**Background**

A drinks warehouse moves pallets of bottles between conveyors, floor stacks and racks around the clock. It can't find enough drivers for nights, and wants a driverless, laser-guided pallet forklift. The maker builds industrial vehicles from cut, folded and welded steel, about 60 of this truck a year. That number pays for no casting patterns, moulds or press tools, and one crane serves the assembly bay. The truck is middle-priced: downtime costs the buyer more than the purchase.

**Goals**

- Carry 1,600 kg with its centre 600 mm ahead of the forks' upright face.
- Set pallets on rack beams up to 4.5 m high.
- Set loads 1.6 m tall on conveyors 1.5 m high, under a gallery with 3.3 m of headroom.
- Drive at 1.6 m/s empty and 1.0 m/s laden, on slopes up to 2 %. Stop the laden truck within 1 m.
- Reach the top beam, laden, within 20 s.
- Correct a pallet's place by 40 mm to either side with the truck standing, and lean the load back 3° for travel.
- Work 4 hours between charges, and recharge fully within 4 hours.
- Detect people all round, and obstacles that jut out beside the truck above floor level.

**Constraints**

- Pallets: EUR 3, 1,200 × 1,000 × 144 mm, entered from a 1,000 mm side.
- Conveyor frames are closed to the floor: only the forks may pass the pallet's near edge.
- Aisles are 3.2 m wide, and the laden truck must turn in them. Doors are 1.8 m wide and 3.3 m high.
- The truck may weigh 4.5 t at most.
- Navigation reflectors hang from 2.7 to 3.2 m above the floor.
- Charging stations give 90 A at 48 V through sprung shoes, centred 255 mm above the floor, at the truck's rear.
- The site's spare forks have ISO 2328 class 2A hooks.
- ISO 3691-4 applies. The hall is dry, at 5 to 35 °C.

---

**What the load does to the truck**

Only the forks may pass the pallet's edge, so the load hangs ahead of the front wheels. I put the load axle 130 mm behind the forks' face. The load's arm is then 130 + 600 = 730 mm, and its moment 1,600 × 9.81 × 0.73 = 11.5 kNm. I want the empty truck to hold at least 1.4 times that.

The truck is specified at 3,600 kg, with its centre an estimated 590 mm behind the axle: 3,600 × 9.81 × 0.59 = 20.8 kNm, or 1.8 times.

**Four choices that set the layout**

| Question | Chosen | Rejected | Why it loses |
|---|---|---|---|
| Balance | Counterweight | Straddle legs | Legs beside the pallet meet the closed conveyor frames |
| Mast | Three stages with free lift | Two stages, without free lift | 4.6 m of lift needs a 2.3 m stroke. With rollers 510 apart the closed mast is about 2.9 m high, and about 3.7 m with a pallet at conveyor height: it hits the gallery |
| Drive | One steered, driven wheel at the rear | Driven front wheels | A 305 wheel in place of a 200 one moves the load 52 mm further out and raises its moment 7 % |
| Navigation scanner | On a column behind the mast | On the mast's fixed stage | That stage ends at 2.31 m, below the reflectors |

**Weight where it earns its place**

Five 50 mm plates under the battery weigh 360 × 780 × 50 mm × 7.85 g/cm³ = 110 kg each. Two 200 mm slabs beside the drive wheel add about 270 kg. Without all this ballast the stability ratio falls to about 1.3.

The rear slabs also give grip. The wheelbase is 1,080 mm, so the drive wheel carries 20.8 / 1.08 = 19.3 kN empty and (20.84 − 11.46) / 1.08 = 8.7 kN laden. The slabs give about 2.5 kN of that.

The laden front axle carries about 42 kN on four wheels, 10.6 kN each. Their treads are rated for 1,300 kg, or 12.8 kN, at 4 km/h.

**Driving, steering and stopping**

- **Traction:** with 2 % rolling resistance and a 2 % slope, 5,200 × 9.81 × 0.04 = 2.0 kN. The 24 Nm motor and 18:1 gearbox give 410 Nm, or 2.7 kN at the tread.
- **Steering:** turning the 100 mm wide tread on the spot asks about 19.3 kN × 0.6 × 25 mm = 290 Nm. A 40:1 gearhead and a 22 to 110 tooth pair give 420 Nm.
- **Bearings:** the drive hangs in a four-point slewing bearing. Its seat and the steering pillars' sockets are milled in the loose deck in one set-up, which fixes the gears' centre distance. The cross plates are relieved there, to keep welds away from the seat.
- **Brake:** 46 Nm × 18 / 0.1525 m = 5.4 kN. With the truck at 3.9 t, a 2 % slope pulls with 5,500 × 9.81 × 0.02 = 1.1 kN, and the laden truck stops from 1.0 m/s in 5,500 / 2 / 4,300 = 0.64 m if the wheel grips. I allow 0.2 s, or 0.2 m, for the scanner, the controller and the brake to respond. A 32 Nm brake gives 3.8 kN, and would need 1.0 m without any response.

**Lifting under the gallery, then to the rack**

A 60 mm central cylinder first lifts the carriage 1,700 mm through chains, and the mast doesn't grow. Two 40 mm cylinders then raise the stages and add 3,300 mm.

- **Free lift:** 2 × (1,600 + about 227 kg of carriage and forks) × 9.81 = 36 kN, against 54 kN at 200 bar.
- **Mast lift:** the stages' weight adds to this. I estimate 172 bar of the 200.
- **Chains:** each carriage chain carries 9 kN of its 54.
- **Rollers:** the load's centre is 843 mm ahead of the carriage rollers, which stand 415 apart: 15.7 kN × 843 / 415 / 2 = 15.9 kN each. With the carriage's weight and the mast's bow I estimate 17.5. The bought rollers are rated for 45 kN. The channel's track governs: 735 N/mm² of 820, and 815 with a hoisting factor of 1.2, so its wear is to be tested.
- **Oil:** full lift takes 2 × 1,257 mm² × 1,650 mm + 2,827 mm² × 850 mm = 6.6 l of the tank's 18.

**Moving the pallet, not the truck**

Two 50 mm rods carry the fork frame. It slides 50 mm each way along them, and tilts about the upper one from 2° down to 4° up. The load asks 15.7 kN × 0.71 m = 11.1 kNm. Two 40 mm cylinders, 360 mm below the pivot, give 17.2 kNm. The side shift cylinder gives 24 kN; I estimate that it needs 10 with greased rods and 20 with dry ones.

**Seeing over and around the load**

The navigation scanner's top is at 2,986 mm. Three floor scanners look through a slot round the body, and a fourth looks forward between the forks. A scanner on each column arm watches a vertical plane about 240 mm outside the pallet's side.

**Lines that follow the mast**

The free-lift hose, two auxiliary hoses and the carriage cable run over acetal pulleys. The 13.5 mm hose bends to R93 and is allowed 85. The 7 mm cable bends to R60 and is allowed 53. Each span over a pulley is clamped at both ends, and one clamp slides in slots to tension it.

**Sixty a year, from plate**

| Pieces | Material | Process and what it asks |
|---|---|---|
| Base plate, deck | S355, 50 mm | Flame-cut; deck milled before welding |
| Bulkhead, walls, wheel housings | S355, 15 to 25 mm | Laser-cut flat plates, welded |
| Counterweights | S235 | Flame-cut; the plates tapped for lifting eyes |
| Uprights | S355 mast channel | Sawn; roller tracks stay unpainted |
| Mast ties, carriage and fork frame | S355 | Laser, plasma or flame cut; bush seats ground after welding |
| Roller stubs | S355 | Turned, plug-welded |
| Guide rods | 42CrMo4 | Ground, hard chromed |
| Bushes, slide blocks | Phosphor bronze | Turned, with grease grooves |
| Ring gear; pinions | C45; 42CrMo4 | Hobbed |
| Covers, column shells | DC01, mostly 3 mm | Laser-cut, bent where needed, powder coated |
| Head cap, charging boss | PA12 | Nylon powder printing; no mould |

Motors, gearbox, cylinders, rollers, chains, forks, scanners, controls (but for a valve driver board) and the 280 Ah battery are bought.

**Building and servicing it**

1. Weld the chassis. The rear slabs go in before the deck, and the ballast plates before the roof beams.
2. Fit the wheels, drive, steering and hydraulics.
3. Nest the mast's stages with the carriage, stand the mast on the base plate's tongue, and bolt it to the wing plates and the bulkhead.
4. Fit the battery, the electrical backplate, the covers and the column; hang the forks last.

The battery rolls out sideways on twelve rollers once its plug is drawn and a side door and a stop are unscrewed. Most of the electrics sit behind two rear doors.

**Check against the brief**

| Target | Verdict |
|---|---|
| 1,600 kg at 600 mm | Static balance met, 1.8 times; stability at full height to be tested on a tilting platform |
| Beams at 4.5 m | Met: pallet's underside reaches 4.97 m |
| Conveyors at 1.5 m under the gallery | Met with the forks level: 1.67 m before the mast grows; the load's top is at 1.5 + 0.144 + 1.6 = 3.24 m, which leaves 56 mm to lift it clear |
| 1.6 and 1.0 m/s, 2 % slope | Met by calculation; laden, only with the load trailing, the forks below 500 mm and the front scanner's view clear. Forks first, 0.3 m/s is a miss: the buyer has yet to say if it will do, or the load wheels need brakes |
| Stop within 1 m | Met by calculation: 0.64 m down the slope with the load trailing, and 0.2 m for the response; to be tested |
| Top beam in 20 s | Met by calculation: 17 s for the full 5 m |
| 40 mm sideways, 3° back | Met: 50 mm and 4° |
| 4 hours of work | To be tested |
| Recharge in 4 hours | Met on paper: 280 Ah / 90 A = 3.1 h, if the stations reach the 57 V or so that the cells need; to be asked |
| Detection, ISO 3691-4, 5 to 35 °C | People ahead of a low load: the laden truck stands still until its pallet clears the front scanner's field; all to be tested. Doors leave 0.4 m on each side of the body, not the standard's 0.5 m: the buyer must mark hazard zones there |
| EUR 3 pallets, closed conveyor frames | Met with the forks level: the wheel housings' screw heads end 17 mm behind the forks' face |
| 3.2 m aisle | Met: the rear sweeps 1.44 m and the pallet 1.44 m, 2.88 m in all |
| 1.8 × 3.3 m doors | Met: 1.59 × 2.99 m |
| 4.5 t | Met: 3.6 t specified; the pieces add up to about 3.9 t, to be weighed |
| Reflectors, charging shoes, class 2A forks | Met: scanner's window 2.94 to 2.98 m up, contact bars centred at 255 mm, fork plate 407 mm high |
| Middle price | Not costed |

Three weak spots remain. The safety controller's limits on laden travel answer the first, and the second for the laden truck.

- **Grip:** with the common centre of gravity about 0.65 m up, a forks-first stop with the brake's full force would take 5.4 × 0.65 / 1.08 = 3.3 kN off the drive wheel. That asks a friction of 5.4 / (8.7 − 3.3) = 1.0 at 3.6 t, and about 0.76 at 3.9 t, where the tread has about 0.6: the wheel slides. A sliding wheel can carry the load into someone, so the safety controller holds the laden truck to 0.3 m/s forks first, with a tenth of the energy to stop, and allows 1.0 m/s only with the load trailing. Even sliding at a friction of 0.3, the wheel gives 0.3 × 8.7 / (1 + 0.3 × 0.65 / 1.08) = 2.2 kN, 1.2 kN more than the slope's pull, and the truck stops in 5,200 × 0.3² / 2 / 1,200 = 0.2 m. With the load trailing, a stop presses the drive wheel down, and the brake asks only 5.4 / (8.7 + 3.3) = 0.45.
- **Front view:** a low load can hide the front scanner's field, and nobody ahead is seen meanwhile. The safety controller therefore holds the laden truck still until the forks are raised 200 mm. Their top is then 270 mm up and the pallet's underside, 100 mm lower, 170 mm. With the forks tilted 2° down, the pallet's far edge hangs 1,326 × sin 2° = 46 mm lower, at 124 mm, and still clears the scanner's window, which ends at 101 mm. The forks and mast bend under the load and may take all of these 23 mm: that must be worked out before release, and the 200 mm raised if need be. Lowered forks' shanks also hide part of the empty truck's field; a limit for that isn't in the model yet.
- **Navigation:** the raised middle stage, 506 mm wide and 562 mm ahead of the scanner, stands across about 48° of its view, and the hoses and cable beside it hide a little more. A tall load lifted into its view, 1,000 mm wide and 890 mm ahead, hides about 59°. Whether enough reflectors stay in view has to be checked on the site's plan.

design.py (build123d, millimetres) builds the pieces and their assembly, and ends with product, the parts list, where each made piece names the folder of its shop programs. Its other words: bodies: what moves as one, the first standing still; joins: how the copies of a body hold; joints: a tree, each at 0 in the pose drawn; stops: copies that meet at the end of a range; loops: pins that close a linkage; couples: gears, screws, belts and cables; rolls: how it runs on the floor; cables: drawn only; order: each copy with the way it comes from, and how far; show: about six seconds of the product at work; along: threaded on before the wire is fixed; carries: the load of its use; yearly: how many are made in a year; spec: the ratings, loads, sizes and flows of such a product; drives: what moves each axis; tools: tool points with their payload; unit: two parts of one bought reducer or screw. Part 1 of 7:

FILE: design.py
"""Driverless counterbalanced pallet forklift, 1,600 kg. x runs from the rear face to the fork tips, y to the left."""

import math
from functools import cache

from build123d import *


X, Y, Z = Vector(1, 0, 0), Vector(0, 1, 0), Vector(0, 0, 1)
SUB = Mode.SUBTRACT
SIDES = (-1, 1)  # right, left
CLEAR = {3: 3.4, 4: 4.5, 5: 5.5, 6: 6.6, 8: 9, 10: 11, 12: 13.5, 16: 17.5, 20: 22, 24: 26}
PANEL_HOLE = 22.5  # IEC 60947 button hole

# Covers
SKIN, SKIN_R, SEAM = 3, 3.5, 2
EDGE_BREAK = 0.2  # brushed onto the cut edges that a hand meets
HALF, REAR_HALF, CHAMFER = 500, 350, 70
INNER = HALF - SKIN
SKIRT_Z, SLOT_Z0, SLOT_Z1, BAND_Z, DOOR_Z, REAR_Z, ROOF_Z = 40, 96, 152, 365, 1135, 1260, 1385
SEAM_X, SEAM_Y, SLOT_END = 240, 253, 1004
FACET_Z, FACET_X = 1061, 205  # the corner facet's lowest and foremost point
ROOF_X0, ROOF_X1, SHOULDER_Z = 580, 992, 1322
SEAM_KINK = (624, 1205)
WING_TOP, WING_FOOT_X = (1151, 1286), 1203
WING_Y = 330  # the wings' inner faces
HOUSING_Z, NOSE_X, NOSE_R = 225, 1450, 70
STEP_X0, STEP_X1, STEP_Z = 1039, 1102, 332
HATCH_X0, HATCH_X1, HATCH_Z0, HATCH_Z1 = 469, 962, 380, 1047  # the battery door
HATCH_X, HATCH_Z = (HATCH_X0 + HATCH_X1) / 2, (HATCH_Z0 + HATCH_Z1) / 2
VENT_X, VENT_PITCH, VENT_Z, VENT_ROW, VENT_L, VENT_W, VENT_LEAN = 82, 38, 146, 72, 92, 5, 41
FAN_X, FAN_ZS, FAN_SIZE, FAN_CUT = 347, (475, 1041), 158, 125
PULL_W, PULL_H = 100, 74
HINGE_ZS, HINGE_PITCH = (450, 1043), 30
WINDOW_Z0, WINDOW_Z1 = 167, 191
ISOLATOR_X, ISOLATOR_Z = 700, 1111
PAD_Y, PAD_Z, PAD_D, PAD_H, PAD_X, PAD_T, CONTACT_T = -398, 255, 196, 184, -4, 10, 4  # the charging pad
BAR_YS, PILOT_YS = (-28, 28), (-80, 80)
CONSOLE_HALF, CONSOLE_Z0, CONSOLE_Z1, CONSOLE_X1, CONSOLE_TAIL = 148, 1157, 1373, 125, 320
FACE_X0, FACE_X1, CONSOLE_T = 12, 76, 2
HOLDER_HALF, HOLDER_X0, HOLDER_X1, HOLDER_X2, HOLDER_Z = 70, 36, 105, 198, 1512
HANDLE_Y, HANDLE_Z, HANDLE_PITCH = 235, 1210, 116
EYE_X, EYE_Y = 737, 220

# Sensor column
COLUMN_HALF, COLUMN_FLAT, COLUMN_CHAMFER = 88, 32, 25
COLUMN_X0, COLUMN_X1, COLUMN_LEAN, COLUMN_TAPER = 823, 984, 8, 12
COLUMN_KINK_Z, COLUMN_SEAM_Z, HEAD_Z0, HEAD_Z1 = 1582, 1975, 2880, 2930
COLUMN_FOOT_T, HEAD_FLOOR_T, CAP_WALL = 8, 8, 3
CAP_PLAY = 0.5  # all round the head's floor, for the nylon cap's shrinkage and both coats
CAP_PAD_D, CAP_PAD_FOOT_D, CAP_PAD_H = 7, 11, 0.4
VISOR_X, VISOR_HALF, HEAD_X0, HEAD_X1, HEAD_HALF = 468, 38, 575, 716, 94
NAVIGATOR_X, DOME_X = 580, 510
ARM_X, ARM_Z, ARM_STEP_Y, ARM_END_Y = 682, 2755, 385, 570
FLANGE_D, FLANGE_T, FLANGE_PCD = 92, 8, 76
HOOD_L, HOOD_T = 225, 2

# Chassis
BASE_Z0, BASE_Z1, DECK_Z0, DECK_Z1 = 45, 95, 310, 360
PLATE, HOUSING_T = 20, 15
WALL_INSET, SCANNER_INSET, SCANNER_GAP = 60, 54, 58  # the floor scanners' axes stand proud of the walls, so that they look along them
SIDE_SCANNER_X, REAR_SCANNER_Y = 322, 312
FRONT_SCANNER_X, FRONT_SCANNER_Y, FRONT_SCANNER_W, SHELF_T, SHELF_HALF = 1335, 35, 80, 12, 35
BULKHEAD_X0, BULKHEAD_X1, PARTITION_X, TONGUE_X = 1012, 1037, 440, 1110
RAIL_Z0, RAIL_Z1, POST_X, POST_Z = 1085, 1105, 258, 1220
BEAM_Y, TOP_T = 280, 30
BACKPLATE_X, BACKPLATE_T, STILE_Y = 132, 8, 340
BATTERY_W, BATTERY_L, BATTERY_H, BATTERY_PLAY = 424, 820, 620, 3
BED_ROLLER_D, BED_ROLLER_W, BED_ROLLER_Z, BED_PITCH = 32, 14, 378, 150
GUIDE_L, GUIDE_H, GUIDE_MITRE, STOP_T = 880, 60, 60, 50
BATTERY_Z = BED_ROLLER_Z + BED_ROLLER_D / 2
BALLAST_W, BALLAST_L, BALLAST_T, BALLAST_COUNT = 360, 780, 50, 5
REAR_BALLAST_T, DRIVE_ROOM = 200, 182
SEAT_RELIEF = 200  # so far to each side, the cross plates stand clear of the deck: no weld comes within 90 of the slewing bearing's seat
SPACER_L = 80

# Wheels, drive and steering
AXLE_X, LOAD_WHEEL_D, LOAD_WHEEL_W, HUB_D, PIN_D, AXLE_WASHER_T = 1340, 200, 65, 170, 25, 2.2
KEEPER_T, KEEPER_L, KEEPER_H, KEEPER_BITE, KEEPER_PLAY, KEEPER_PITCH = 6, 70, 30, 4, 0.2, 40
STEER_X, DRIVE_WHEEL_D, DRIVE_WHEEL_W = 260, 305, 100
DRIVE_Z = DRIVE_WHEEL_D / 2
SLEW_D, SLEW_RACE, SLEW_BORE, SLEW_H, SLEW_PCD, TURRET_PCD = 350, 282, 220, 40, 318, 250
MODULE, RING_TEETH, PINION_TEETH, GEAR_T, BACKLASH = 3, 110, 22, 24, 0.15
PINION_Y = MODULE * (RING_TEETH + PINION_TEETH) / 2
SEAT_DEPTH, SEAT_D, SLEW_STEP = 4, SLEW_D + 0.1, 5
SEAT_Z = DECK_Z1 - SEAT_DEPTH  # the slewing bearing and the steering pillars stand on one milled level
PILLAR_D, PILLAR_SEAT_D, SPIGOT_D, SPIGOT_L = 24, 26, 14, 4
TURRET_Z = SEAT_Z + SLEW_STEP
GEAR_Z = TURRET_Z + SLEW_H
MOTOR_Z, MOTOR_H, BRAKE_H = GEAR_Z + GEAR_T, 315, 55
BEVEL_Y, HELICAL_RATIO, BEVEL_RATIO = 75, 3, 6
MOUNT_Z, MOUNT_T = SEAT_Z + SPACER_L, 10
PUMP_X, PUMP_Y, PUMP_H, PUMP_TURN = 320, 355, 320, 12
TANK_X, TANK_Y0, TANK_Y1, TANK_Z0, TANK_Z1 = 185, 150, 430, 860, 1190
OIL_Z, BAFFLE_Y, BAFFLE_Z, RETURN_Z, SUCTION_Z = 1125, 310, 990, 910, 915  # 18 l at the sight glass; at full lift 11 l, with the level at 1,030

# Unions to ISO 8434-1, light series, by their size: the port's thread and pitch, the stud's length, the hexagon, and the reach from the port to the nut's end
UNIONS = {6: (10, 1, 8, 14, 23), 8: (12, 1.5, 12, 17, 25), 10: (14, 1.5, 12, 19, 26), 12: (16, 1.5, 12, 22, 27)}
FERRULE_L = 30
# Hoses, with the radius of their middles in the tightest bend
MAIN_HOSE_D, MAIN_HOSE_R = 17, 100  # EN 857 2SC DN10, which bends to 90
LIFT_HOSE_D, LIFT_HOSE_R = 13.5, 93  # EN 857 1SC DN8, which bends to 85
AUX_HOSE_D, AUX_HOSE_R = 10, 40  # ISO 3949 R18 DN5, made for mast reeving, which bends to 30
SMALL_HOSE_D, SMALL_HOSE_R = 6, 25  # thermoplastic DN3, which bends to 20
TRUNK_D = 7  # the carriage's drag chain cable, which bends to 7.5 diameters

# Mast
CHANNEL_D, CHANNEL_W, CHANNEL_T = 120, 44, 15
MAST_X, MAST_HALF, MAST_Z = 1117, 300, 2310
STAGGER, NEST = 25, 47  # each stage stands so far ahead of the last, and so far inside it
MIDDLE_X, INNER_X = MAST_X + STAGGER, MAST_X + 2 * STAGGER
MIDDLE_HALF, INNER_HALF, CHEEK_HALF = MAST_HALF - NEST, MAST_HALF - 2 * NEST, MAST_HALF - 3 * NEST
TIE_T, DEEP_TIE_T, UPPER_TIE_Z, COLLAR_T, BRACKET_T = 40, 80, 1210, 6, 6
OUTER_Z0, INNER_Z0, CROWN_Z, SADDLE_Z0 = 65, 110, 2272, 920
STAGE_TOP, SADDLE_Z1, UPPER_TIE_TOP = CROWN_Z + TIE_T, SADDLE_Z0 + DEEP_TIE_T, UPPER_TIE_Z + DEEP_TIE_T
MIDDLE_TIE_T, MIDDLE_TIE_H, MIDDLE_TIE_ZS = 12, 150, (70, 545, 1150)
TOP_PLATE_X, TOP_PLATE_Z, TOP_PLATE_T, TOP_BOLT_Y, TOP_BOLT_PITCH = 1052, 2150, 15, 200, 45
MIDDLE_ROLLER_ZS, INNER_ROLLER_ZS, ROLLER_D = (100, 610), (140, 615), 89.7
RAM_X, RAM_Y, BARREL_TOP, MAST_STROKE = 1099, 82, 2170, 1650
FREE_X, FREE_BARREL_TOP, FREE_STROKE, CROSSHEAD_Z = 1222, 1110, 850, 1185
SHEAVE_R, SHEAVE_W = 40, 28
CHAIN_H, CHAIN_GROOVE = 11, 22  # leaf chain ISO 4347 LL0866: pitch 12.7, 20.7 over the pins, 54 kN
SHEAVE_X, SHEAVE_Y, SHEAVE_Z, FREE_CHAIN_Y = 1119, 132, 2200, 66
# Pulleys: the radius to the middle of the lines, the rim's, and the width; then the lanes, each with its place to the left of the middle and its line
CABLE_PULLEY_X, CABLE_PULLEY_Y, CABLE_PULLEY_R, CABLE_PULLEY_RIM, CABLE_PULLEY_W = 1177, -316, 60, 65, 20
LIFT_PULLEY_X, LIFT_PULLEY_Y, LIFT_PULLEY_R, LIFT_PULLEY_RIM, PULLEY_W = 1192, 328, LIFT_HOSE_R, 101, 46
HOSE_PULLEY_X, HOSE_PULLEY_RISE, HOSE_PULLEY_R, HOSE_PULLEY_RIM = FREE_X - 4, 106, 63, 69  # on the crosshead
CABLE_LANES = [(0, TRUNK_D)]
LIFT_LANES = [(-13, LIFT_HOSE_D), (2, AUX_HOSE_D), (15, AUX_HOSE_D)]
CROSSHEAD_LANES = [(-13, TRUNK_D), (0, AUX_HOSE_D), (13, AUX_HOSE_D)]
RIM_GAP, PULLEY_GAP = 3, 4  # from a pulley's rim to its bracket's top, which keeps the lines in their grooves, and from its side to the leg

# Carriage and forks, with the forks lowered; they stand RAISED higher
RAISED = 320
CHEEK_T, CARRIAGE_Z0, CARRIAGE_FLOOR_T, CARRIAGE_ROLLER_ZS = 25, 160, 25, (160, 575)
CARRIAGE_X0, CARRIAGE_X1 = 1290, 1310
ROD_X, ROD_Z0, ROD_Z1, ROD_D, BUSH_D = 1360, 220, 580, 50, 58
TILT_RAM_Y, TILT_DOWN, TILT_UP, SHIFT, SHIFT_Z = 108, 2, 4, 50, 390
TILT_BORE, TILT_ROD_D, SHIFT_BORE, SHIFT_ROD_D = 40, 25, 45, 20
SLIDE_D, EYE_FLATS, SLIDE_PLAY, SLIDE_W, SLIDE_TRAVEL = 66, 58, 0.2, 36, (-0.5, 1.5)
SLIDE_FLATS = EYE_FLATS - SLIDE_PLAY
TILT_STROKE = [round((ROD_Z1 - ROD_Z0) * math.sin(math.radians(a)), 2) for a in (-TILT_DOWN, TILT_UP)]
ARM_T, BUSH_FLANGE_T, TILT_SHIM_T, TILT_PLAY = 25, 1.8, 3, 0.2  # the shims are picked to suit the welded carriage
TILT_ARM_Y = CHEEK_HALF + BUSH_FLANGE_T + TILT_SHIM_T + TILT_PLAY + ARM_T / 2
FRAME_HALF, FRAME_X, FRAME_T = 270, 1415, 15
FORK_L = 1150  # it reaches under the pallet's far cross board
FORK_W, FORK_T, FORK_Y, FORK_Z, NOTCH_PITCH = 100, 40, 185, 30, 35
FRAME_Z0, FRAME_H, HOOK_GAP, HOOK_T = FORK_Z + 76, 407, 16, 22  # ISO 2328 class 2A
FRAME_Z1 = FRAME_Z0 + FRAME_H
FORK_X = FRAME_X + FRAME_T
PAYLOAD, LOAD_CENTRE = 1600, 600


# ---------------------------------------------------------------- Features that many pieces share

def facing(point, normal, x_dir=None):
    """A place whose z axis points along normal."""
    normal = Vector(normal).normalized()
    x_dir = x_dir or (X if abs(normal.Z) > 0.999 else Z.cross(normal))
    return Location(Plane(Vector(point), x_dir=x_dir, z_dir=normal))


def around(pcd, count, start=0):
    """Places on a bolt circle about z."""
    return [Rot(0, 0, start + 360 * k / count) * Pos(pcd / 2, 0, 0) for k in range(count)]


def grid(xs, ys, z=0):
    return [Pos(x, y, z) for x in xs for y in ys]


def on(bases, places):
    """The places of a piece, for each copy of that piece."""
    return [base * at for base in bases for at in places]


def mirrored(half):
    """A whole outline from its half at positive second coordinates."""
    return [*half, *((c[0], -c[1], *c[2:]) for c in reversed(half))]


def mirrored_across(half):
    """A whole outline from its half at positive first coordinates."""
    return [*half, *((-c[0], *c[1:]) for c in reversed(half))]


def rounded(before, corner, after, radius):
    """Start, middle and end of the arc that rounds a corner."""
    back, ahead = (before - corner).normalized(), (after - corner).normalized()
    half = math.radians(back.get_angle(ahead)) / 2
    middle = corner + (back + ahead).normalized() * (radius / math.sin(half) - radius)
    return corner + back * (radius / math.tan(half)), middle, corner + ahead * (radius / math.tan(half))


def outline(*corners, mode=Mode.ADD):
    """A polygon in the open sketch; a third number is that corner's radius."""
    points = [Vector(c[0], c[1]) for c in corners]
    turns = [rounded(points[k - 1], p, points[(k + 1) % len(points)], corners[k][2]) if len(corners[k]) > 2 else (p,) for k, p in enumerate(points)]
    edges = []
    for last, turn in zip(turns[-1:] + turns, turns):
        if (turn[0] - last[-1]).length > 1e-6:
            edges.append(Edge.make_line(last[-1], turn[0]))
        if len(turn) > 1:
            edges.append(Edge.make_three_point_arc(*turn))
    add(Face(Wire(edges)), mode=mode)


def rectangle(x0, x1, y0, y1, radius=0, mode=Mode.ADD):
    outline(*[(x, y, radius) if radius else (x, y) for x, y in ((x0, y0), (x1, y0), (x1, y1), (x0, y1))], mode=mode)


def block(x0, x1, y0, y1, z0, z1, mode=Mode.ADD):
    with Locations(((x0 + x1) / 2, (y0 + y1) / 2, (z0 + z1) / 2)):
        Box(abs(x1 - x0), abs(y1 - y0), abs(z1 - z0), mode=mode)


def boss(d, start, along, length, mode=Mode.ADD):
    with Locations(facing(start, along)):
        Cylinder(d / 2, length, align=(Align.CENTER, Align.CENTER, Align.MIN), mode=mode)


def holes(d, places, depth, skip=0):
    """A hole down each place's z axis; it begins skip below the place."""
    with Locations(*[at * Pos(0, 0, -skip) for at in places]):
        Cylinder(d / 2, depth, align=(Align.CENTER, Align.CENTER, Align.MAX), mode=SUB)


def spun(*profile, axis=Axis.Z, mode=Mode.ADD):
    """A closed profile of (radius, height) revolved about z or y."""
    with BuildSketch(Plane.XZ if axis == Axis.Z else Plane.XY) as section:
        outline(*profile)
    revolve(section.sketch, axis, mode=mode)


def ring_profile(bore, d, z0, z1, chamfer=0.5):
    a, b, c = bore / 2, d / 2, chamfer
    inside = [(a + c, z1), (a, z1 - c), (a, z0 + c), (a + c, z0)] if bore else [(0, z1), (0, z0)]
    return [(b - c, z0), (b, z0 + c), (b, z1 - c), (b - c, z1), *inside]


def hexagon(across, z0, z1, mode=Mode.ADD):
    with BuildSketch(Plane.XY.offset(z0)) as section:
        RegularPolygon(across / 2, 6, major_radius=False)
    extrude(section.sketch, z1 - z0, mode=mode)


def spur_teeth(teeth):
    """An involute spur wheel in the open sketch, 20 degrees, with a tooth on x."""
    pitch_r = MODULE * teeth / 2
    base_r, tip_r, root_r = pitch_r * math.cos(math.radians(20)), pitch_r + MODULE, pitch_r - 1.25 * MODULE
    involute = lambda r: math.tan(math.acos(min(base_r / r, 1))) - math.acos(min(base_r / r, 1))
    half = lambda r: (math.pi * MODULE / 2 - BACKLASH) / (2 * pitch_r) + involute(pitch_r) - involute(r)
    polar = lambda r, a: Vector(r * math.cos(a), r * math.sin(a))
    low = max(base_r, root_r)
    radii = [low + (tip_r - low) * f for f in (0, 0.15, 0.4, 0.7, 1)]
    edges, step = [], 2 * math.pi / teeth
    for k in range(teeth):
        a = k * step
        edges += [Edge.make_spline([polar(r, a + s * half(r)) for r in radii]) for s in SIDES]
        edges.append(Edge.make_line(polar(tip_r, a - half(tip_r)), polar(tip_r, a + half(tip_r))))
        edges.append(Edge.make_line(polar(root_r, a + half(low)), polar(root_r, a + step - half(low))))
        if low > root_r:
            edges += [Edge.make_line(polar(root_r, a + s * half(low)), polar(low, a + s * half(low))) for s in SIDES]
    add(Face(Wire.combine(edges)[0]))


def folded(*facets, t=SKIN, r=SKIN_R, trim=SEAM / 2):
    """Folded sheet from the corners of its outer faces. Each face is bent from the first one with which it shares an edge;
    other shared edges are seams, which are welded and dressed. Free edges are cut back by trim."""
    loops = [[Vector(p) for p in facet] for facet in facets]
    middle = sum((p for loop in loops for p in loop), Vector()) / sum(map(len, loops))
    normals = []
    for loop in loops:
        normal = sum((p.cross(q) for p, q in zip(loop, loop[1:] + loop[:1])), Vector()).normalized()
        if normal.dot(loop[0] - middle) < 0:
            loop.reverse()
            normal = -normal
        normals.append(normal)
    touching = lambda *points: [k for k, loop in enumerate(loops) if all(any((p - q).length < 1e-3 for q in loop) for p in points)]
    sides = [list(zip(loop, loop[1:] + loop[:1])) for loop in loops]
    parents = [min(min(touching(p, q)) for p, q in edges) for edges in sides]
    solids, bends = [], {}
    for k, (edges, normal) in enumerate(zip(sides, normals)):
        lines = []
        for p, q in edges:
            other = next((j for j in touching(p, q) if j != k), None)
            lean = 0 if other is None else math.tan(math.radians(normal.get_angle(normals[other])) / 2)
            bent = other is not None and (parents[k] == other or parents[other] == k)
            back = trim if other is None else (r + t) * lean if bent else t * lean + 0.5
            way = (q - p).normalized()
            lines.append((p + normal.cross(way) * back, way, other if bent else None))
        turns = []
        for (a, u, _), (b, v, _) in zip(lines[-1:] + lines, lines):
            cross = u.cross(v).dot(normal)
            turns.append([a + u * ((b - a).cross(v).dot(normal) / cross)] if abs(cross) > 1e-6 else [a + u * (b - a).dot(u), b])
        solids.append(Solid.extrude(Face(Wire.make_polygon([p for turn in turns for p in turn])), -normal * t))
        for i, (_, _, other) in enumerate(lines):
            if other is not None:
                bends.setdefault((min(k, other), max(k, other)), []).append((turns[i][-1], turns[(i + 1) % len(turns)][0], *edges[i]))
    for (k, j), ((a, b, p, q), (c, d, _, _)) in bends.items():
        way, relief = (b - a).normalized(), [t * (len(touching(end)) > 2) for end in (p, q)]
        start, stop = max(0, (d - a).dot(way)) + relief[0], min((b - a).length, (c - a).dot(way)) - relief[1]
        section = Plane(a + way * start - normals[k] * (r + t), x_dir=normals[k], z_dir=way)
        angle = math.atan2(normals[j].dot(section.y_dir), normals[j].dot(section.x_dir))
        fan = [Vector(math.cos(angle * f), math.sin(angle * f)) for f in (0, 0.5, 1)]
        arcs = [Edge.make_three_point_arc(*(n * radius for n in fan)) for radius in (r, r + t)]
        ends = [Edge.make_line(n * r, n * (r + t)) for n in fan[::2]]
        solids.append(section.location * Solid.extrude(Face(Wire([arcs[0], ends[1], arcs[1], ends[0]])), Z * (stop - start)))
    add(solids[0].fuse(*solids[1:], tol=1e-4).clean().solid())


def left_of(right):
    with BuildPart() as left:
        add(right)
        mirror(about=Plane.XZ, mode=Mode.REPLACE)
    return left.part


# ---------------------------------------------------------------- Standard parts

CAP_HEADS = {3: (5.5, 2.5), 4: (7, 3), 5: (8.5, 4), 6: (10, 5), 8: (13, 6), 10: (16, 8), 12: (18, 10), 16: (24, 14), 20: (30, 17)}
BUTTON_HEADS = {3: (5.7, 2), 4: (7.6, 2.5), 5: (9.5, 3), 6: (10.5, 4), 8: (14, 5), 10: (17.5, 6)}


@cache
def cap_screw(d, length):
    head, key = CAP_HEADS[d]
    with BuildPart() as screw:
        spun((0, -length), (d / 2 - 0.4, -length), (d / 2, 0.4 - length), (d / 2, 0), (head / 2, 0), (head / 2, 0.9 * d), (head / 2 - 0.1 * d, d), (0, d))
        hexagon(key, 0.45 * d, d, SUB)
    return screw.part


@cache
def button_screw(d, length):
    head, key = BUTTON_HEADS[d]
    with BuildPart() as screw:
        spun((0, -length), (d / 2 - 0.4, -length), (d / 2, 0.4 - length), (d / 2, 0), (head / 2, 0), (head / 2, 0.55 * d, 0.45 * d), (0, 0.55 * d))
        hexagon(key, 0.2 * d, d, SUB)
    return screw.part


@cache
def tapping_screw(d, length):
    with BuildPart() as screw:
        spun((0, -length), (d / 4, -length), (d / 2, d / 2 - length), (d / 2, 0), (0.95 * d, 0), (0.95 * d, 0.7 * d, 0.4 * d), (0, 0.7 * d))
        for a, b in ((0.5, 0.1), (0.1, 0.5)):
            block(-a * d, a * d, -b * d, b * d, 0.3 * d, d, SUB)
    return screw.part


@cache
def nut(d, across, height):
    with BuildPart() as part:
        hexagon(across, 0, height)
        boss(d, (0, 0, 0), Z, height, SUB)
    return part.part


@cache
def locking_nut(d, across, height, top):
    """With a nylon insert."""
    with BuildPart() as part:
        hexagon(across, 0, height)
        spun((0, height), (0.47 * across, height), (0.4 * across, top), (0, top))
        boss(d, (0, 0, 0), Z, top, SUB)
    return part.part


@cache
def ring(bore, d, height):
    with BuildPart() as part:
        Cylinder(d / 2, height, align=(Align.CENTER, Align.CENTER, Align.MIN))
        if bore:
            boss(bore, (0, 0, 0), Z, height, SUB)
    return part.part


def union_body(size, hose_d=0):
    """A straight union on z, without its stud; with hose_d, a hose's crimped ferrule follows the nut."""
    *_, across, reach = UNIONS[size]
    hexagon(across, 0, 7)
    boss(across - 3, (0, 0, 7), Z, reach - 7)
    hexagon(across, reach - 14, reach)
    if hose_d:
        boss(hose_d + 4, (0, 0, reach), Z, FERRULE_L)


@cache
def union(size, hose_d=0):
    """Its origin lies on the port's face."""
    thread, _, length, _, reach = UNIONS[size]
    with BuildPart() as coupling:
        boss(thread, (0, 0, 0), -Z, length)
        union_body(size, hose_d)
        boss(size - 2, (0, 0, -length), Z, length + reach + FERRULE_L, SUB)
    return coupling.part


def port_depth(size):
    return UNIONS[size][2] + 3


def port_holes(size, ports):
    holes(UNIONS[size][0], ports, port_depth(size))


# ---------------------------------------------------------------- The skin's corners and faces

SLOPE = (ROOF_Z - REAR_Z) / ROOF_X0
FRONT_SLOPE = (ROOF_Z - WING_TOP[1]) / (WING_TOP[0] - ROOF_X1)
CHAMFER_ANGLE = math.atan2(CHAMFER, HALF - REAR_HALF)
CREASE_Z = 1216
SHOULDER_X0, SHOULDER_X1 = FACET_X + (SHOULDER_Z - CREASE_Z) / SLOPE, ROOF_X1 + (ROOF_Z - SHOULDER_Z) / FRONT_SLOPE
WING_LEAN = math.atan2(WING_FOOT_X - WING_TOP[0], WING_TOP[1] - HOUSING_Z)
WING_COVER_L = 1056
TAIL_Z = REAR_Z + SLOPE * CONSOLE_TAIL + 7  # a drain slot stays open under the cowl's tail


def corner_points(s):
    """On side s: the hood's rear corner, the facet's tip and fore end, and where the door's top edge crosses the facet."""
    apex, tip, fore = Vector(0, s * REAR_HALF, REAR_Z), Vector(CHAMFER, s * HALF, FACET_Z), Vector(FACET_X, s * HALF, CREASE_Z)
    return apex, tip, fore, *(tip + (p - tip) * ((DOOR_Z - FACET_Z) / (p.Z - FACET_Z)) for p in (apex, fore))


def band(z0, z1, s=-1):
    """The three faces of a strip round a rear corner."""
    plan = [(0, s * SEAM_Y), (0, s * REAR_HALF), (CHAMFER, s * HALF), (SEAM_X, s * HALF)]
    faces = [[(*a, z0), (*b, z0), (*b, z1), (*a, z1)] for a, b in zip(plan, plan[1:])]
    return faces[1], faces[0], faces[2]


def at_rear(y, z):
    return facing((0, y, z), -X)


def at_side(s, x, z):
    return facing((x, s * HALF, z), Y * s)


def at_chamfer(s, share, z):
    return facing((CHAMFER * share, s * (REAR_HALF + (HALF - REAR_HALF) * share), z), (-math.cos(CHAMFER_ANGLE), s * math.sin(CHAMFER_ANGLE), 0))


def at_facet(s):
    apex, tip, fore = corner_points(s)[:3]
    return facing(apex * 0.16 + tip * 0.15 + fore * 0.69, (tip - apex).cross(fore - apex) * -s)


def at_slope(x, y):
    return facing((x, y, REAR_Z + SLOPE * x), (-SLOPE, 0, 1))


def column_rear_x(z):
    return COLUMN_X0 - (z - ROOF_Z) * math.tan(math.radians(COLUMN_LEAN))


def column_front_x(z):
    return COLUMN_X1 - max(z - COLUMN_KINK_Z, 0) * math.tan(math.radians(COLUMN_TAPER))


def at_column(z, y=0):
    return facing((column_rear_x(z) - COLUMN_CHAMFER, y, z), (-1, 0, -math.tan(math.radians(COLUMN_LEAN))))


FLIP = Rot(180, 0, 0)
BEHIND = Pos(0, 0, -SKIN) * FLIP  # from a place on a cover to its inner face
TWINS = [Pos(0, 0, 0), Pos(0, 2 * HALF - SKIN, 0)]  # a flat cover, on the right and on the left

SKIRT_SCREW_Z, COVER_SCREW_Z, LOCK_Z = (SKIRT_Z + SLOT_Z0) / 2, 346, 322
corner_screws = lambda s, z: [at_rear(s * 286, z), at_side(s, 127, z), at_side(s, 209, z)]
corner_skirt_screws = lambda s: [*corner_screws(s, SKIRT_SCREW_Z), at_chamfer(s, 0.5, SKIRT_SCREW_Z)]
side_skirt_screws = lambda s: [at_side(s, x, z) for x, z in ((275, SKIRT_SCREW_Z), (1052, SKIRT_SCREW_Z), (1052, 286), (1411, SKIRT_SCREW_Z))]
rear_skirt_screws = [at_rear(s * 220, SKIRT_SCREW_Z) for s in SIDES]
side_panel_screws = lambda s: [at_side(s, 1022, z) for z in (430, 860, 1290)]
battery_door_screws = lambda s: [at_side(s, HATCH_X + i * 232, HATCH_Z + k * 316) for i in SIDES for k in SIDES]
hood_side_screws = lambda s: [at_side(s, POST_X, z) for z in (1158, 1180, 1212)]
HOOD_SCREW_X = 520
hood_top_screws = [at_slope(HOOD_SCREW_X, s * BEAM_Y) for s in SIDES]
clip_screws = [at_slope(105, s * 250) for s in SIDES] + [at_side(s, 712, 1306) for s in SIDES]  # on the hood, and on the side panels
rear_hatch_locks = [at_rear(s * 188, LOCK_Z) for s in SIDES]
side_hatch_locks = lambda s: [at_side(s, x, LOCK_Z) for x in (300, 944)]
DOOR_LOCK_Y, DOOR_LOCK_ZS, LOCK_D, RIVET_NUT_D = 41, (436, 1095), 16, 7
door_locks = lambda s: [at_rear(s * DOOR_LOCK_Y, z) * Rot(0, 0, turn) for z, turn in zip(DOOR_LOCK_ZS, (0, -90 * s))]
door_pull = lambda s: at_rear(s * 78, 850) * Rot(0, 0, 90)
rear_hatch_pull = at_rear(0, 253)
side_hatch_pulls = lambda s: [at_side(s, x, 250) for x in (427, 817)]
battery_door_pulls = lambda s: [at_side(s, HATCH_X + i * 139, HATCH_Z) for i in SIDES]
fans = lambda s: [at_side(s, FAN_X, z) for z in FAN_ZS]
hinges = lambda s: [at_side(s, SEAM_X, z) * Rot(0, 0, 90 + 90 * s) for z in HINGE_ZS]
hinge_holes = lambda s, leaf: [at_side(s, SEAM_X + leaf * HINGE_PITCH / 2, z + k * HINGE_PITCH / 2) for z in HINGE_ZS for k in SIDES]
junction_box = lambda s: at_side(s, 1088, 1224)
JUNCTION_SCREWS = grid((-38, 38), (-42, 42))
handles = [at_rear(s * HANDLE_Y, HANDLE_Z) for s in SIDES]
HANDLE_SCREWS = grid((-HANDLE_PITCH / 2, HANDLE_PITCH / 2), (0,))
eye_bolts = grid((EYE_X,), (-EYE_Y, EYE_Y), ROOF_Z)
column_screws = grid((800, 880, 960), (-108, 108), ROOF_Z + COLUMN_FOOT_T)
COLUMN_WAY = (830, 950, -45, 45)  # cable way through foot, roof and top plate
wing_lamps = [facing((1112, s * 420, ROOF_Z - FRONT_SLOPE * (1112 - ROOF_X1)), (FRONT_SLOPE, 0, 1)) for s in SIDES]
WING_W = INNER - WING_Y
wing_face = lambda s: facing((WING_FOOT_X, s * (WING_Y + WING_W / 2), HOUSING_Z), (math.cos(WING_LEAN), 0, math.sin(WING_LEAN)))
WING_SCREW_X, WING_SCREW_YS, WING_STOP_Y = (WING_W - HOUSING_T) / 2, (80, 540, 1000), 1020
wing_screws = lambda s: on([wing_face(s)], grid((-s * WING_SCREW_X,), WING_SCREW_YS))
NOSE_SCREWS = [at for y in (-WING_SCREW_X, WING_SCREW_X) for at in (Pos(1240, y, HOUSING_Z), facing((NOSE_X, y, 110), X))]
noses = [Pos(0, s * (WING_Y + WING_W / 2), 0) for s in SIDES]
charging_pad = facing((PAD_X, PAD_Y, PAD_Z), -X)
pad_rear_screws = [at_chamfer(-1, 0.75, PAD_Z + k * 25) for k in SIDES]
PAD_BOLTS, PAD_SCREWS = grid((-63,), (-46, 46)), grid((63,), (-46, 46))
BAR_SCREWS, PILOT_SCREWS, PILOT_WAYS = grid((0,), (-52, 52)), grid((0,), (-24, 24)), grid(PILOT_YS, (10,))
FACE_LEAN = math.atan2(FACE_X1 - FACE_X0, CONSOLE_Z1 - SKIN - CONSOLE_Z0)
console_face = facing((FACE_X0, 0, CONSOLE_Z0), (-math.cos(FACE_LEAN), 0, math.sin(FACE_LEAN))) * Pos(0, 0, CONSOLE_T)
SCREEN_Y, BUTTON_Y, SWITCH_X = 138, 38, 80
SCREEN_SCREWS = grid((-116, 116), (SCREEN_Y - 50, SCREEN_Y + 50))
console_screws = [facing((x, s * (CONSOLE_HALF - SKIN - CONSOLE_T), z), -Y * s) for s in SIDES for x, z in ((22, 1290), (42, 1345))]
pendant = Pos(HOLDER_X0 + 32, 0, CONSOLE_Z1)
PENDANT_SCREWS = grid((22,), (-45, 45))
cradle_screws = [facing((62, s * HOLDER_HALF, CONSOLE_Z1 + 8), Y * s) for s in SIDES]
CRADLE_HALF = HOLDER_HALF - SKIN - 0.2
CRADLE_HOLES = [pendant.inverse() * at * Pos(0, 0, CRADLE_HALF - HOLDER_HALF) for at in cradle_screws]
arms = [facing((ARM_X, s * COLUMN_HALF, ARM_Z), Y * s) for s in SIDES]
FLANGE_SCREWS = around(FLANGE_PCD, 4, 45)
sensor_heads = [Pos(ARM_X, s * ARM_END_Y, ARM_Z) for s in SIDES]
HOOD_REAR_X = -62
sensor_hood_screws = lambda s: [facing((HOOD_REAR_X, s * y, 29), -X) for y in (20, 75)]
BEACON_Y, BEACON_SCREWS = 105, grid((-9, 9), (0,))
spot_lamp, radio = at_column(2745), at_column(1424)
SPOT_SCREWS, RADIO_SCREWS = grid((0,), (-58, 58)), grid((-19, 19), (0,))
HEAD_FLOOR_Z = HEAD_Z0 + HEAD_FLOOR_T
cap_screws = [facing((x, s * HEAD_HALF, HEAD_Z0 + HEAD_FLOOR_T / 2), Y * s) for s in SIDES for x in (600, 696)]
navigator, dome = Pos(NAVIGATOR_X, 0, HEAD_FLOOR_Z), Pos(DOME_X, 0, HEAD_Z0)
NAVIGATOR_SCREWS, DOME_SCREWS = grid((0,), (-48, 48)), grid((0,), (-22, 22))


def openings(places, width, height):
    with Locations(*places):
        Box(width, height, 4 * SKIN, mode=SUB)


def pull_openings(places):
    openings(places, PULL_W - 12, PULL_H - 12)


def break_edges(sheet, size, welded=lambda edge: False):
    """The long cut edges of a cover or plate, on both of its faces, except where they are welded. Size 0 leaves the blank as it is cut and bent."""
    if size:
        normals = {}
        for face in sheet.faces():
            for edge in face.edges():
                normals.setdefault(edge, []).append(face.normal_at(edge.position_at(0.5)))
        sharp = [edge for edge, pair in normals.items() if pair[0].get_angle(pair[-1]) > 45]
        chamfer([edge for edge in sharp if edge.length > 4 * SKIN and not edge.is_closed and not welded(edge)], size)


# ---------------------------------------------------------------- Covers

def make_corner_skirt(edge_break=EDGE_BREAK):
    with BuildPart() as skirt:
        folded(*band(SKIRT_Z - 1, SLOT_Z0 + 1))
        break_edges(skirt, edge_break)
        holes(CLEAR[6], corner_skirt_screws(-1), SKIN)
    return skirt.part


def make_rear_skirt(edge_break=EDGE_BREAK):
    with BuildPart() as skirt:
        with BuildSketch(Plane.YZ):
            rectangle(1 - SEAM_Y, SEAM_Y - 1, SKIRT_Z, SLOT_Z0, 1)
        extrude(amount=SKIN)
        break_edges(skirt, edge_break)
        holes(CLEAR[6], rear_skirt_screws, SKIN)
    return skirt.part


def make_side_skirt(edge_break=EDGE_BREAK):
    """The strip under the scanner slot, and the side of the wheel housing."""
    with BuildPart() as skirt:
        with BuildSketch(Plane.XZ.offset(INNER)):
            outline((SEAM_X + 1, SKIRT_Z), (NOSE_X, SKIRT_Z), (NOSE_X, HOUSING_Z, NOSE_R), (STEP_X1, HOUSING_Z), (STEP_X0, STEP_Z),
                    (SLOT_END + 1, STEP_Z), (SLOT_END + 1, SLOT_Z0, 3), (SEAM_X + 1, SLOT_Z0))
        extrude(amount=SKIN)
        break_edges(skirt, edge_break)
        holes(CLEAR[6], side_skirt_screws(-1), SKIN)
    return skirt.part


def make_right_corner_cover(edge_break=EDGE_BREAK):
    with BuildPart() as cover:
        folded(*band(SLOT_Z1 - 1, BAND_Z))
        break_edges(cover, edge_break)
        holes(CLEAR[6], corner_screws(-1, COVER_SCREW_Z), SKIN)
        holes(CLEAR[5], pad_rear_screws, SKIN)
        holes(CLEAR[5], on([charging_pad], PAD_BOLTS), SKIN, -PAD_X)
        with Locations(at_chamfer(-1, 0.36, PAD_Z)):  # leads from the contacts
            Box(92, 76, 4 * SKIN, mode=SUB)
        holes(13, [at_rear(PAD_Y + PILOT_YS[1], PAD_Z + 10), at_chamfer(-1, 0.86, PAD_Z + 10)], SKIN)
    return cover.part


def make_left_corner_cover(edge_break=EDGE_BREAK):
    with BuildPart() as cover:
        folded(*band(SLOT_Z1 - 1, BAND_Z, 1))
        holes(CLEAR[6], corner_screws(1, COVER_SCREW_Z), SKIN)
        edge = at_chamfer(1, 0.2, 0)
        with BuildSketch(Plane.XY.offset(WINDOW_Z0)):  # window on the scanner's display
            outline((-10, SEAM_Y + 12), (20, SEAM_Y + 12), *(tuple((edge * Pos(0, 0, out)).position)[:2] for out in (-10, 20)))
        extrude(amount=WINDOW_Z1 - WINDOW_Z0, mode=SUB)
        break_edges(cover, edge_break)
    return cover.part


def make_rear_hatch(edge_break=EDGE_BREAK):
    with BuildPart() as hatch:
        with BuildSketch(Plane.YZ):
            rectangle(1 - SEAM_Y, SEAM_Y - 1, SLOT_Z1, BAND_Z - 1, 2)
        extrude(amount=SKIN)
        break_edges(hatch, edge_break)
        holes(CLEAR[8], rear_hatch_locks, SKIN)
        pull_openings([rear_hatch_pull])
    return hatch.part


def make_side_hatch(edge_break=EDGE_BREAK):
    with BuildPart() as hatch:
        with BuildSketch(Plane.XZ.offset(INNER)):
            rectangle(SEAM_X + 1, SLOT_END - 1, SLOT_Z1, BAND_Z - 1, 2)
            rectangle(254, 395, WINDOW_Z0, WINDOW_Z1, 2, SUB)  # window on the scanner's display
        extrude(amount=SKIN)
        break_edges(hatch, edge_break)
        holes(CLEAR[8], side_hatch_locks(-1), SKIN)
        pull_openings(side_hatch_pulls(-1))
    return hatch.part


def make_right_door(edge_break=EDGE_BREAK):
    """It wraps round the corner, from the middle of the rear face to its hinges on the side."""
    _, tip, _, rear_top, side_top = corner_points(-1)
    edge = [(0, -REAR_HALF, BAND_Z), (0, -REAR_HALF, DOOR_Z)]
    foot = (CHAMFER, -HALF, BAND_Z)
    with BuildPart() as door:
        folded([edge[0], foot, tip, rear_top, edge[1]],
               [(0, 0, BAND_Z), *edge, (0, 0, DOOR_Z)],
               [foot, (SEAM_X, -HALF, BAND_Z), (SEAM_X, -HALF, DOOR_Z), side_top, tip],
               [tip, side_top, rear_top])
        break_edges(door, edge_break)
        holes(LOCK_D + 0.3, door_locks(-1), SKIN)
        holes(CLEAR[5], hinge_holes(-1, -1), SKIN)
        pull_openings([door_pull(-1)])
    return door.part


def make_left_door(edge_break=EDGE_BREAK):
    return left_of(make_right_door(edge_break))


def make_side_panel(edge_break=EDGE_BREAK):
    with BuildPart() as panel:
        with BuildSketch(Plane.XZ.offset(INNER)):
            outline((SEAM_X + 1, BAND_Z + 1), (SLOT_END + 1, BAND_Z + 1), (SLOT_END + 1, STEP_Z + SEAM), (STEP_X0 + 1, STEP_Z + SEAM),
                    (STEP_X1 + 1, HOUSING_Z + SEAM), (WING_FOOT_X, HOUSING_Z + SEAM), (WING_TOP[0], WING_TOP[1] - 4), (SHOULDER_X1, SHOULDER_Z - 4),
                    (SHOULDER_X0 - 1, SHOULDER_Z - 4), (SEAM_KINK[0] + 1, SEAM_KINK[1] - 1), (SEAM_X + 1, DOOR_Z - 1))
            rectangle(HATCH_X0 - 1, HATCH_X1 + 1, HATCH_Z0 - 1, HATCH_Z1 + 1, 4, SUB)
        extrude(amount=SKIN)
        break_edges(panel, edge_break)
        openings(fans(-1), FAN_CUT, FAN_CUT)
        holes(CLEAR[6], side_panel_screws(-1), SKIN)
        holes(CLEAR[5], hinge_holes(-1, 1) + on([junction_box(-1)], JUNCTION_SCREWS) + clip_screws[2:3], SKIN)
        holes(PANEL_HOLE, [at_side(-1, ISOLATOR_X, ISOLATOR_Z)], SKIN)
    return panel.part


def make_battery_door(edge_break=EDGE_BREAK):
    """Four fields of nine slots let the cooling air out."""
    with BuildPart() as door:
        with BuildSketch(Plane.XZ.offset(INNER)):
            rectangle(HATCH_X0 + 1, HATCH_X1 - 1, HATCH_Z0 + 1, HATCH_Z1 - 1, 3)
            for i in SIDES:
                for k in SIDES:
                    with Locations(*[(HATCH_X + i * (VENT_X + m * VENT_PITCH), HATCH_Z + k * (VENT_Z + n * VENT_ROW)) for m in range(3) for n in range(3)]):
                        SlotOverall(VENT_L, VENT_W, rotation=i * k * VENT_LEAN, mode=SUB)
        extrude(amount=SKIN)
        break_edges(door, edge_break)
        holes(CLEAR[6], battery_door_screws(-1), SKIN)
        pull_openings(battery_door_pulls(-1))
    return door.part


def make_hood(edge_break=EDGE_BREAK):
    """The rear slope, with the rear face, the shoulders and the corner facets folded down from it."""
    ridge = {s: (ROOF_X0, s * REAR_HALF, ROOF_Z) for s in SIDES}
    sill = {s: (0, s * REAR_HALF, DOOR_Z) for s in SIDES}
    apexes = [corner_points(s)[0] for s in SIDES]
    faces = [[*apexes, ridge[1], ridge[-1]], [*apexes, sill[1], sill[-1]]]
    for s in SIDES:
        apex, _, fore, rear_low, side_low = corner_points(s)
        shoulder = (SHOULDER_X0, s * HALF, SHOULDER_Z)
        faces += [[apex, ridge[s], shoulder, fore],
                  [fore, shoulder, (SEAM_KINK[0], s * HALF, SEAM_KINK[1]), (SEAM_X, s * HALF, DOOR_Z), side_low],
                  [apex, fore, side_low, rear_low],
                  [apex, rear_low, sill[s]]]
    notch = CONSOLE_HALF - SKIN + 0.5
    with BuildPart() as hood:
        folded(*faces)
        with BuildSketch(Plane.XZ):  # notch for the console
            outline((-10, CONSOLE_Z0 - 1), (20, CONSOLE_Z0 - 1), *((p.X, p.Z) for p in ((at_slope(150, 0) * Pos(0, 0, out)).position for out in (-20, 20))),
                (-10, REAR_Z + 20))
        extrude(amount=notch, both=True, mode=SUB)
        break_edges(hood, edge_break)
        holes(CLEAR[6], hood_side_screws(-1) + hood_side_screws(1) + hood_top_screws + on(handles, HANDLE_SCREWS), SKIN)
        holes(CLEAR[5], clip_screws[:2], SKIN)
        holes(PANEL_HOLE, [at_facet(s) for s in SIDES], SKIN)
    return hood.part


def make_roof(edge_break=EDGE_BREAK):
    rear, front = ({s: (x, s * REAR_HALF, ROOF_Z) for s in SIDES} for x in (ROOF_X0, ROOF_X1))
    shoulder = {s: (SHOULDER_X1, s * HALF, SHOULDER_Z) for s in SIDES}
    sloped = lambda x, y: (x, y, ROOF_Z - FRONT_SLOPE * (x - ROOF_X1))
    wing = lambda s: [front[s], shoulder[s], sloped(WING_TOP[0], s * HALF), sloped(WING_TOP[0], s * (WING_Y - 1)), sloped(BULKHEAD_X1 + 8, s * (WING_Y - 1))]
    with BuildPart() as roof:
        folded([rear[-1], front[-1], front[1], rear[1]],
               *([rear[s], front[s], shoulder[s], (SHOULDER_X0, s * HALF, SHOULDER_Z)] for s in SIDES),
               wing(-1) + wing(1)[::-1])
        with BuildSketch(Plane.XY.offset(ROOF_Z)):
            rectangle(*COLUMN_WAY, 20)
        extrude(amount=-SKIN, mode=SUB)
        break_edges(roof, edge_break)
        holes(CLEAR[24], eye_bolts, SKIN)
        holes(CLEAR[10], column_screws, SKIN, COLUMN_FOOT_T)
        holes(PANEL_HOLE, wing_lamps, SKIN)
    return roof.part


def make_wing_cover(edge_break=EDGE_BREAK):
    with BuildPart() as cover:
        with BuildSketch():
            rectangle(-WING_W / 2, WING_W / 2, 1, WING_COVER_L, 1)
            with Locations(*grid((WING_SCREW_X,), WING_SCREW_YS)):
                Circle(CLEAR[6] / 2, mode=SUB)
            with Locations((0, WING_STOP_Y)):
                Circle(PANEL_HOLE / 2, mode=SUB)
        extrude(amount=SKIN / 2, both=True)
        break_edges(cover, edge_break)
    return cover.part


def make_wheel_cover(edge_break=EDGE_BREAK):
    with BuildPart() as cover:
        with BuildSketch(Plane.XZ):
            outline((WING_FOOT_X + 1, HOUSING_Z), (NOSE_X, HOUSING_Z, NOSE_R), (NOSE_X, SKIRT_Z), (NOSE_X - SKIN, SKIRT_Z),
                    (NOSE_X - SKIN, HOUSING_Z - SKIN, NOSE_R - SKIN), (WING_FOOT_X + 1, HOUSING_Z - SKIN))
        extrude(amount=WING_W / 2, both=True)
        break_edges(cover, edge_break)
        holes(CLEAR[6], NOSE_SCREWS, SKIN)
    return cover.part


def make_console_cowl(edge_break=EDGE_BREAK):
    """The white wedge on the hood that holds the console."""
    tail = (CONSOLE_TAIL, TAIL_Z)
    brow, knee = (26, CONSOLE_Z1), (CONSOLE_X1, CONSOLE_Z1)
    across = lambda a, b: [(a[0], -CONSOLE_HALF, a[1]), (b[0], -CONSOLE_HALF, b[1]), (b[0], CONSOLE_HALF, b[1]), (a[0], CONSOLE_HALF, a[1])]
    cheek = [knee, tail, (CONSOLE_TAIL, REAR_Z + SLOPE * CONSOLE_TAIL), (-4, REAR_Z - SLOPE * 4), (-4, 1275), brow]
    with BuildPart() as cowl:
        folded(across(brow, knee), across(knee, tail), *([(x, s * CONSOLE_HALF, z) for x, z in cheek] for s in SIDES), trim=0)
        break_edges(cowl, edge_break, lambda edge: CONSOLE_X1 < edge.center().X < CONSOLE_TAIL - SKIN)
        holes(3, console_screws, SKIN, CONSOLE_T)
        holes(CLEAR[5], on([pendant], PENDANT_SCREWS), SKIN)
        holes(14, [pendant * Pos(22, 0, 0)], SKIN)
    return cowl.part


def make_console(edge_break=EDGE_BREAK):
    """A tray whose floor is the tilted face for screen and buttons."""
    half, top = CONSOLE_HALF - SKIN, CONSOLE_Z1 - SKIN
    foot, head, sill, brow = (FACE_X0, CONSOLE_Z0), (FACE_X1, top), (-12, CONSOLE_Z0), (20, top)
    across = lambda a, b: [(a[0], -half, a[1]), (b[0], -half, b[1]), (b[0], half, b[1]), (a[0], half, a[1])]
    with BuildPart() as console:
        folded(across(foot, head), across(foot, sill), across(head, brow),
               *([(x, s * half, z) for x, z in (foot, head, brow, (-12, 1270), sill)] for s in SIDES), t=CONSOLE_T, r=CONSOLE_T, trim=0)
        break_edges(console, edge_break)
        with Locations(console_face * Pos(0, SCREEN_Y, 0)):
            Box(212, 128, 10, mode=SUB)
        holes(PANEL_HOLE, on([console_face], grid((-SWITCH_X, 0, SWITCH_X), (BUTTON_Y,))), CONSOLE_T)
        holes(CLEAR[4], on([console_face], SCREEN_SCREWS), CONSOLE_T)
        holes(CLEAR[3], console_screws, CONSOLE_T)
    return console.part


HOLDER_TOE = (HOLDER_X2, CONSOLE_Z1 - (CONSOLE_Z1 - TAIL_Z) * (HOLDER_X2 - CONSOLE_X1) / (CONSOLE_TAIL - CONSOLE_X1) + 0.2)


def make_pendant_holder():
    half, knee = HOLDER_HALF - SKIN, (HOLDER_X1, HOLDER_Z)
    across = lambda a, b: [(a[0], -half, a[1]), (b[0], -half, b[1]), (b[0], half, b[1]), (a[0], half, a[1])]
    with BuildPart() as holder:
        folded(across(knee, (HOLDER_TOE[0] - 1.2, HOLDER_TOE[1] + 2.1)), across((HOLDER_X0, HOLDER_Z), knee), trim=0)
    return holder.part

def make_holder_cheek():
    with BuildPart() as cheek:
        with BuildSketch(Plane.XZ):
            outline((HOLDER_X1, HOLDER_Z, SKIN_R + SKIN), HOLDER_TOE, (CONSOLE_X1, CONSOLE_Z1), (HOLDER_X0, CONSOLE_Z1), (HOLDER_X0, HOLDER_Z))
        extrude(amount=SKIN / 2, both=True)
        holes(CLEAR[4], cradle_screws[:1], SKIN, HOLDER_HALF - SKIN / 2)
    return cheek.part


def pad_outline(inset=0):
    Circle(PAD_D / 2 - inset)
    Rectangle(PAD_D, PAD_H - 2 * inset, mode=Mode.INTERSECT)


def make_charging_boss():
    """It stands on the corner cover, and turns the charging pad square to the way of travel."""
    with BuildPart() as housing:
        with BuildSketch(Plane(charging_pad)):
            pad_outline()
        extrude(amount=-90)
        with BuildSketch():
            outline((0, 0), (0, -REAR_HALF), (CHAMFER, -HALF), (200, -HALF), (200, 0))
        extrude(amount=BAND_Z, mode=SUB)
        with BuildSketch(Plane(charging_pad)):
            RectangleRounded(92, 76, 20)
        extrude(amount=-90, mode=SUB)
        boss(12.6, (0, PAD_Y + PILOT_YS[1], PAD_Z + 10), X, SKIN + 2)  # it lines the cover's hole
        holes(3.8, pad_rear_screws, 16, -16)
        holes(3.8, on([charging_pad], PAD_SCREWS), 14)
        holes(CLEAR[5], on([charging_pad], PAD_BOLTS), -PAD_X)
        holes(7, on([charging_pad], PILOT_WAYS), 90)
    return housing.part


def make_charging_plate():
    with BuildPart() as plate:
        with BuildSketch():
            pad_outline(3)
            with Locations(*grid(BAR_YS, (0,))):
                Circle(9, mode=SUB)
            with Locations(*PILOT_WAYS):
                Circle(3.5, mode=SUB)
            with Locations(*PAD_BOLTS, *PAD_SCREWS):
                Circle(CLEAR[5] / 2, mode=SUB)
            with Locations(*on(grid(BAR_YS, (0,)), BAR_SCREWS), *on(grid(PILOT_YS, (0,)), PILOT_SCREWS)):
                Circle(2, mode=SUB)
        extrude(amount=PAD_T)
    return plate.part


def contact_bar(width, length, screws):
    with BuildPart() as bar:
        with BuildSketch():
            RectangleRounded(width, length, 4)
            with Locations(*screws):
                Circle(CLEAR[4] / 2, mode=SUB)
        extrude(amount=CONTACT_T)
    return bar.part


def make_charging_bar():
    return contact_bar(48, 160, BAR_SCREWS)


def make_pilot_bar():
    return contact_bar(15, 72, PILOT_SCREWS)


# ---------------------------------------------------------------- Sensor column

def column_shell(z0, z1):
    """Rear face, two chamfers and two sides."""
    rear = lambda y, z: (column_rear_x(z) - COLUMN_CHAMFER * (abs(y) < COLUMN_HALF), y, z)
    strip = lambda a, b: [rear(a, z0), rear(b, z0), rear(b, z1), rear(a, z1)]
    front = [z for z in (z1, COLUMN_KINK_Z, z0) if z0 <= z <= z1]
    folded(strip(-COLUMN_FLAT, COLUMN_FLAT), *(strip(s * COLUMN_FLAT, s * COLUMN_HALF) for s in SIDES),
           *([rear(s * COLUMN_HALF, z0), rear(s * COLUMN_HALF, z1), *((column_front_x(z), s * COLUMN_HALF, z) for z in front)] for s in SIDES), trim=0)


def make_lower_column():
    with BuildPart() as shell:
        column_shell(ROOF_Z + COLUMN_FOOT_T, COLUMN_SEAM_Z)
        holes(RIVET_NUT_D, on([radio], RADIO_SCREWS), SKIN)
        holes(14, [radio], SKIN)
    return shell.part


def make_upper_column():
    with BuildPart() as shell:
        column_shell(COLUMN_SEAM_Z + 0.2, HEAD_Z0 - 0.45)
        holes(RIVET_NUT_D, on(arms, FLANGE_SCREWS) + on([spot_lamp], SPOT_SCREWS), SKIN)
        holes(40, arms, SKIN)
        holes(14, [spot_lamp], SKIN)
        holes(7, [at_column(2025, y) for y in (-18, 0, 18)], SKIN)  # vents
    return shell.part


def make_column_front():
    half = COLUMN_HALF - SKIN
    strip = lambda a, b: [(column_front_x(z), y, z) for y, z in ((-half, a), (half, a), (half, b), (-half, b))]
    with BuildPart() as front:
        folded(strip(COLUMN_KINK_Z, HEAD_Z0), strip(ROOF_Z + COLUMN_FOOT_T, COLUMN_KINK_Z), trim=0)
    return front.part


def make_column_foot():
    with BuildPart() as foot:
        with BuildSketch(Plane.XY.offset(ROOF_Z)):
            rectangle(780, ROOF_X1, -126, 126, 12)
            rectangle(*COLUMN_WAY, 20, SUB)
        extrude(amount=COLUMN_FOOT_T)
        holes(CLEAR[10], column_screws, COLUMN_FOOT_T)
    return foot.part


def head_outline(inset=0):
    outline(*mirrored([(VISOR_X, VISOR_HALF, 24), (HEAD_X0, HEAD_HALF, 24), (HEAD_X1, HEAD_HALF, 8)]))
    if inset:
        offset(amount=-inset)


def make_head_floor():
    with BuildPart() as floor:
        with BuildSketch(Plane.XY.offset(HEAD_Z0)):
            head_outline(CAP_WALL + CAP_PLAY)
            rectangle(632, 692, -50, 50, 10, SUB)
        extrude(amount=HEAD_FLOOR_T)
        holes(4, cap_screws, 12, CAP_WALL + CAP_PLAY)
        holes(5, on([navigator], NAVIGATOR_SCREWS), HEAD_FLOOR_T)
        holes(CLEAR[4], on([dome], DOME_SCREWS), HEAD_FLOOR_T, -HEAD_FLOOR_T)
        holes(14, [dome], HEAD_FLOOR_T, -HEAD_FLOOR_T)
    return floor.part


def make_head_cap():
    """Each screw bears on a tapered pad inside; the wall springs over these as the cap goes on."""
    with BuildPart() as cap:
        with BuildSketch(Plane.XY.offset(HEAD_Z0 - 4)):
            head_outline()
        extrude(amount=HEAD_Z1 - HEAD_Z0 + 4)
        fillet(cap.edges().group_by(Axis.Z)[-1], 4)
        with BuildSketch(Plane.XY.offset(HEAD_Z0 - 4)):
            head_outline(CAP_WALL)
        extrude(amount=HEAD_Z1 - HEAD_Z0 + 4 - CAP_WALL, mode=SUB)
        holes(66, [Pos(NAVIGATOR_X, 0, HEAD_Z1)], CAP_WALL)
        with Locations(*[at * Pos(0, 0, -CAP_WALL) * FLIP for at in cap_screws]):
            Cone(CAP_PAD_FOOT_D / 2, CAP_PAD_D / 2, CAP_PAD_H, align=(Align.CENTER, Align.CENTER, Align.MIN))
        holes(CLEAR[4], cap_screws, CAP_WALL + CAP_PAD_H)
    return cap.part


def make_arm_flange():
    with BuildPart() as flange:
        with BuildSketch():
            Circle(FLANGE_D / 2)
            Circle(20, mode=SUB)
            with Locations(*FLANGE_SCREWS):
                Circle(CLEAR[5] / 2, mode=SUB)
        extrude(amount=FLANGE_T)
    return flange.part


ARM_TUBE, ARM_EXTENSION, ARM_LAP = (60, 4.5, ARM_STEP_Y - COLUMN_HALF - FLANGE_T), (50.8, 2, ARM_END_Y - FLANGE_T - ARM_STEP_Y + 60), 60  # across, wall, length


def make_arm_tube():
    d, wall, length = ARM_TUBE
    return ring(d - 2 * wall, d, length)


def make_arm_extension():
    d, wall, length = ARM_EXTENSION
    return ring(d - 2 * wall, d, length)
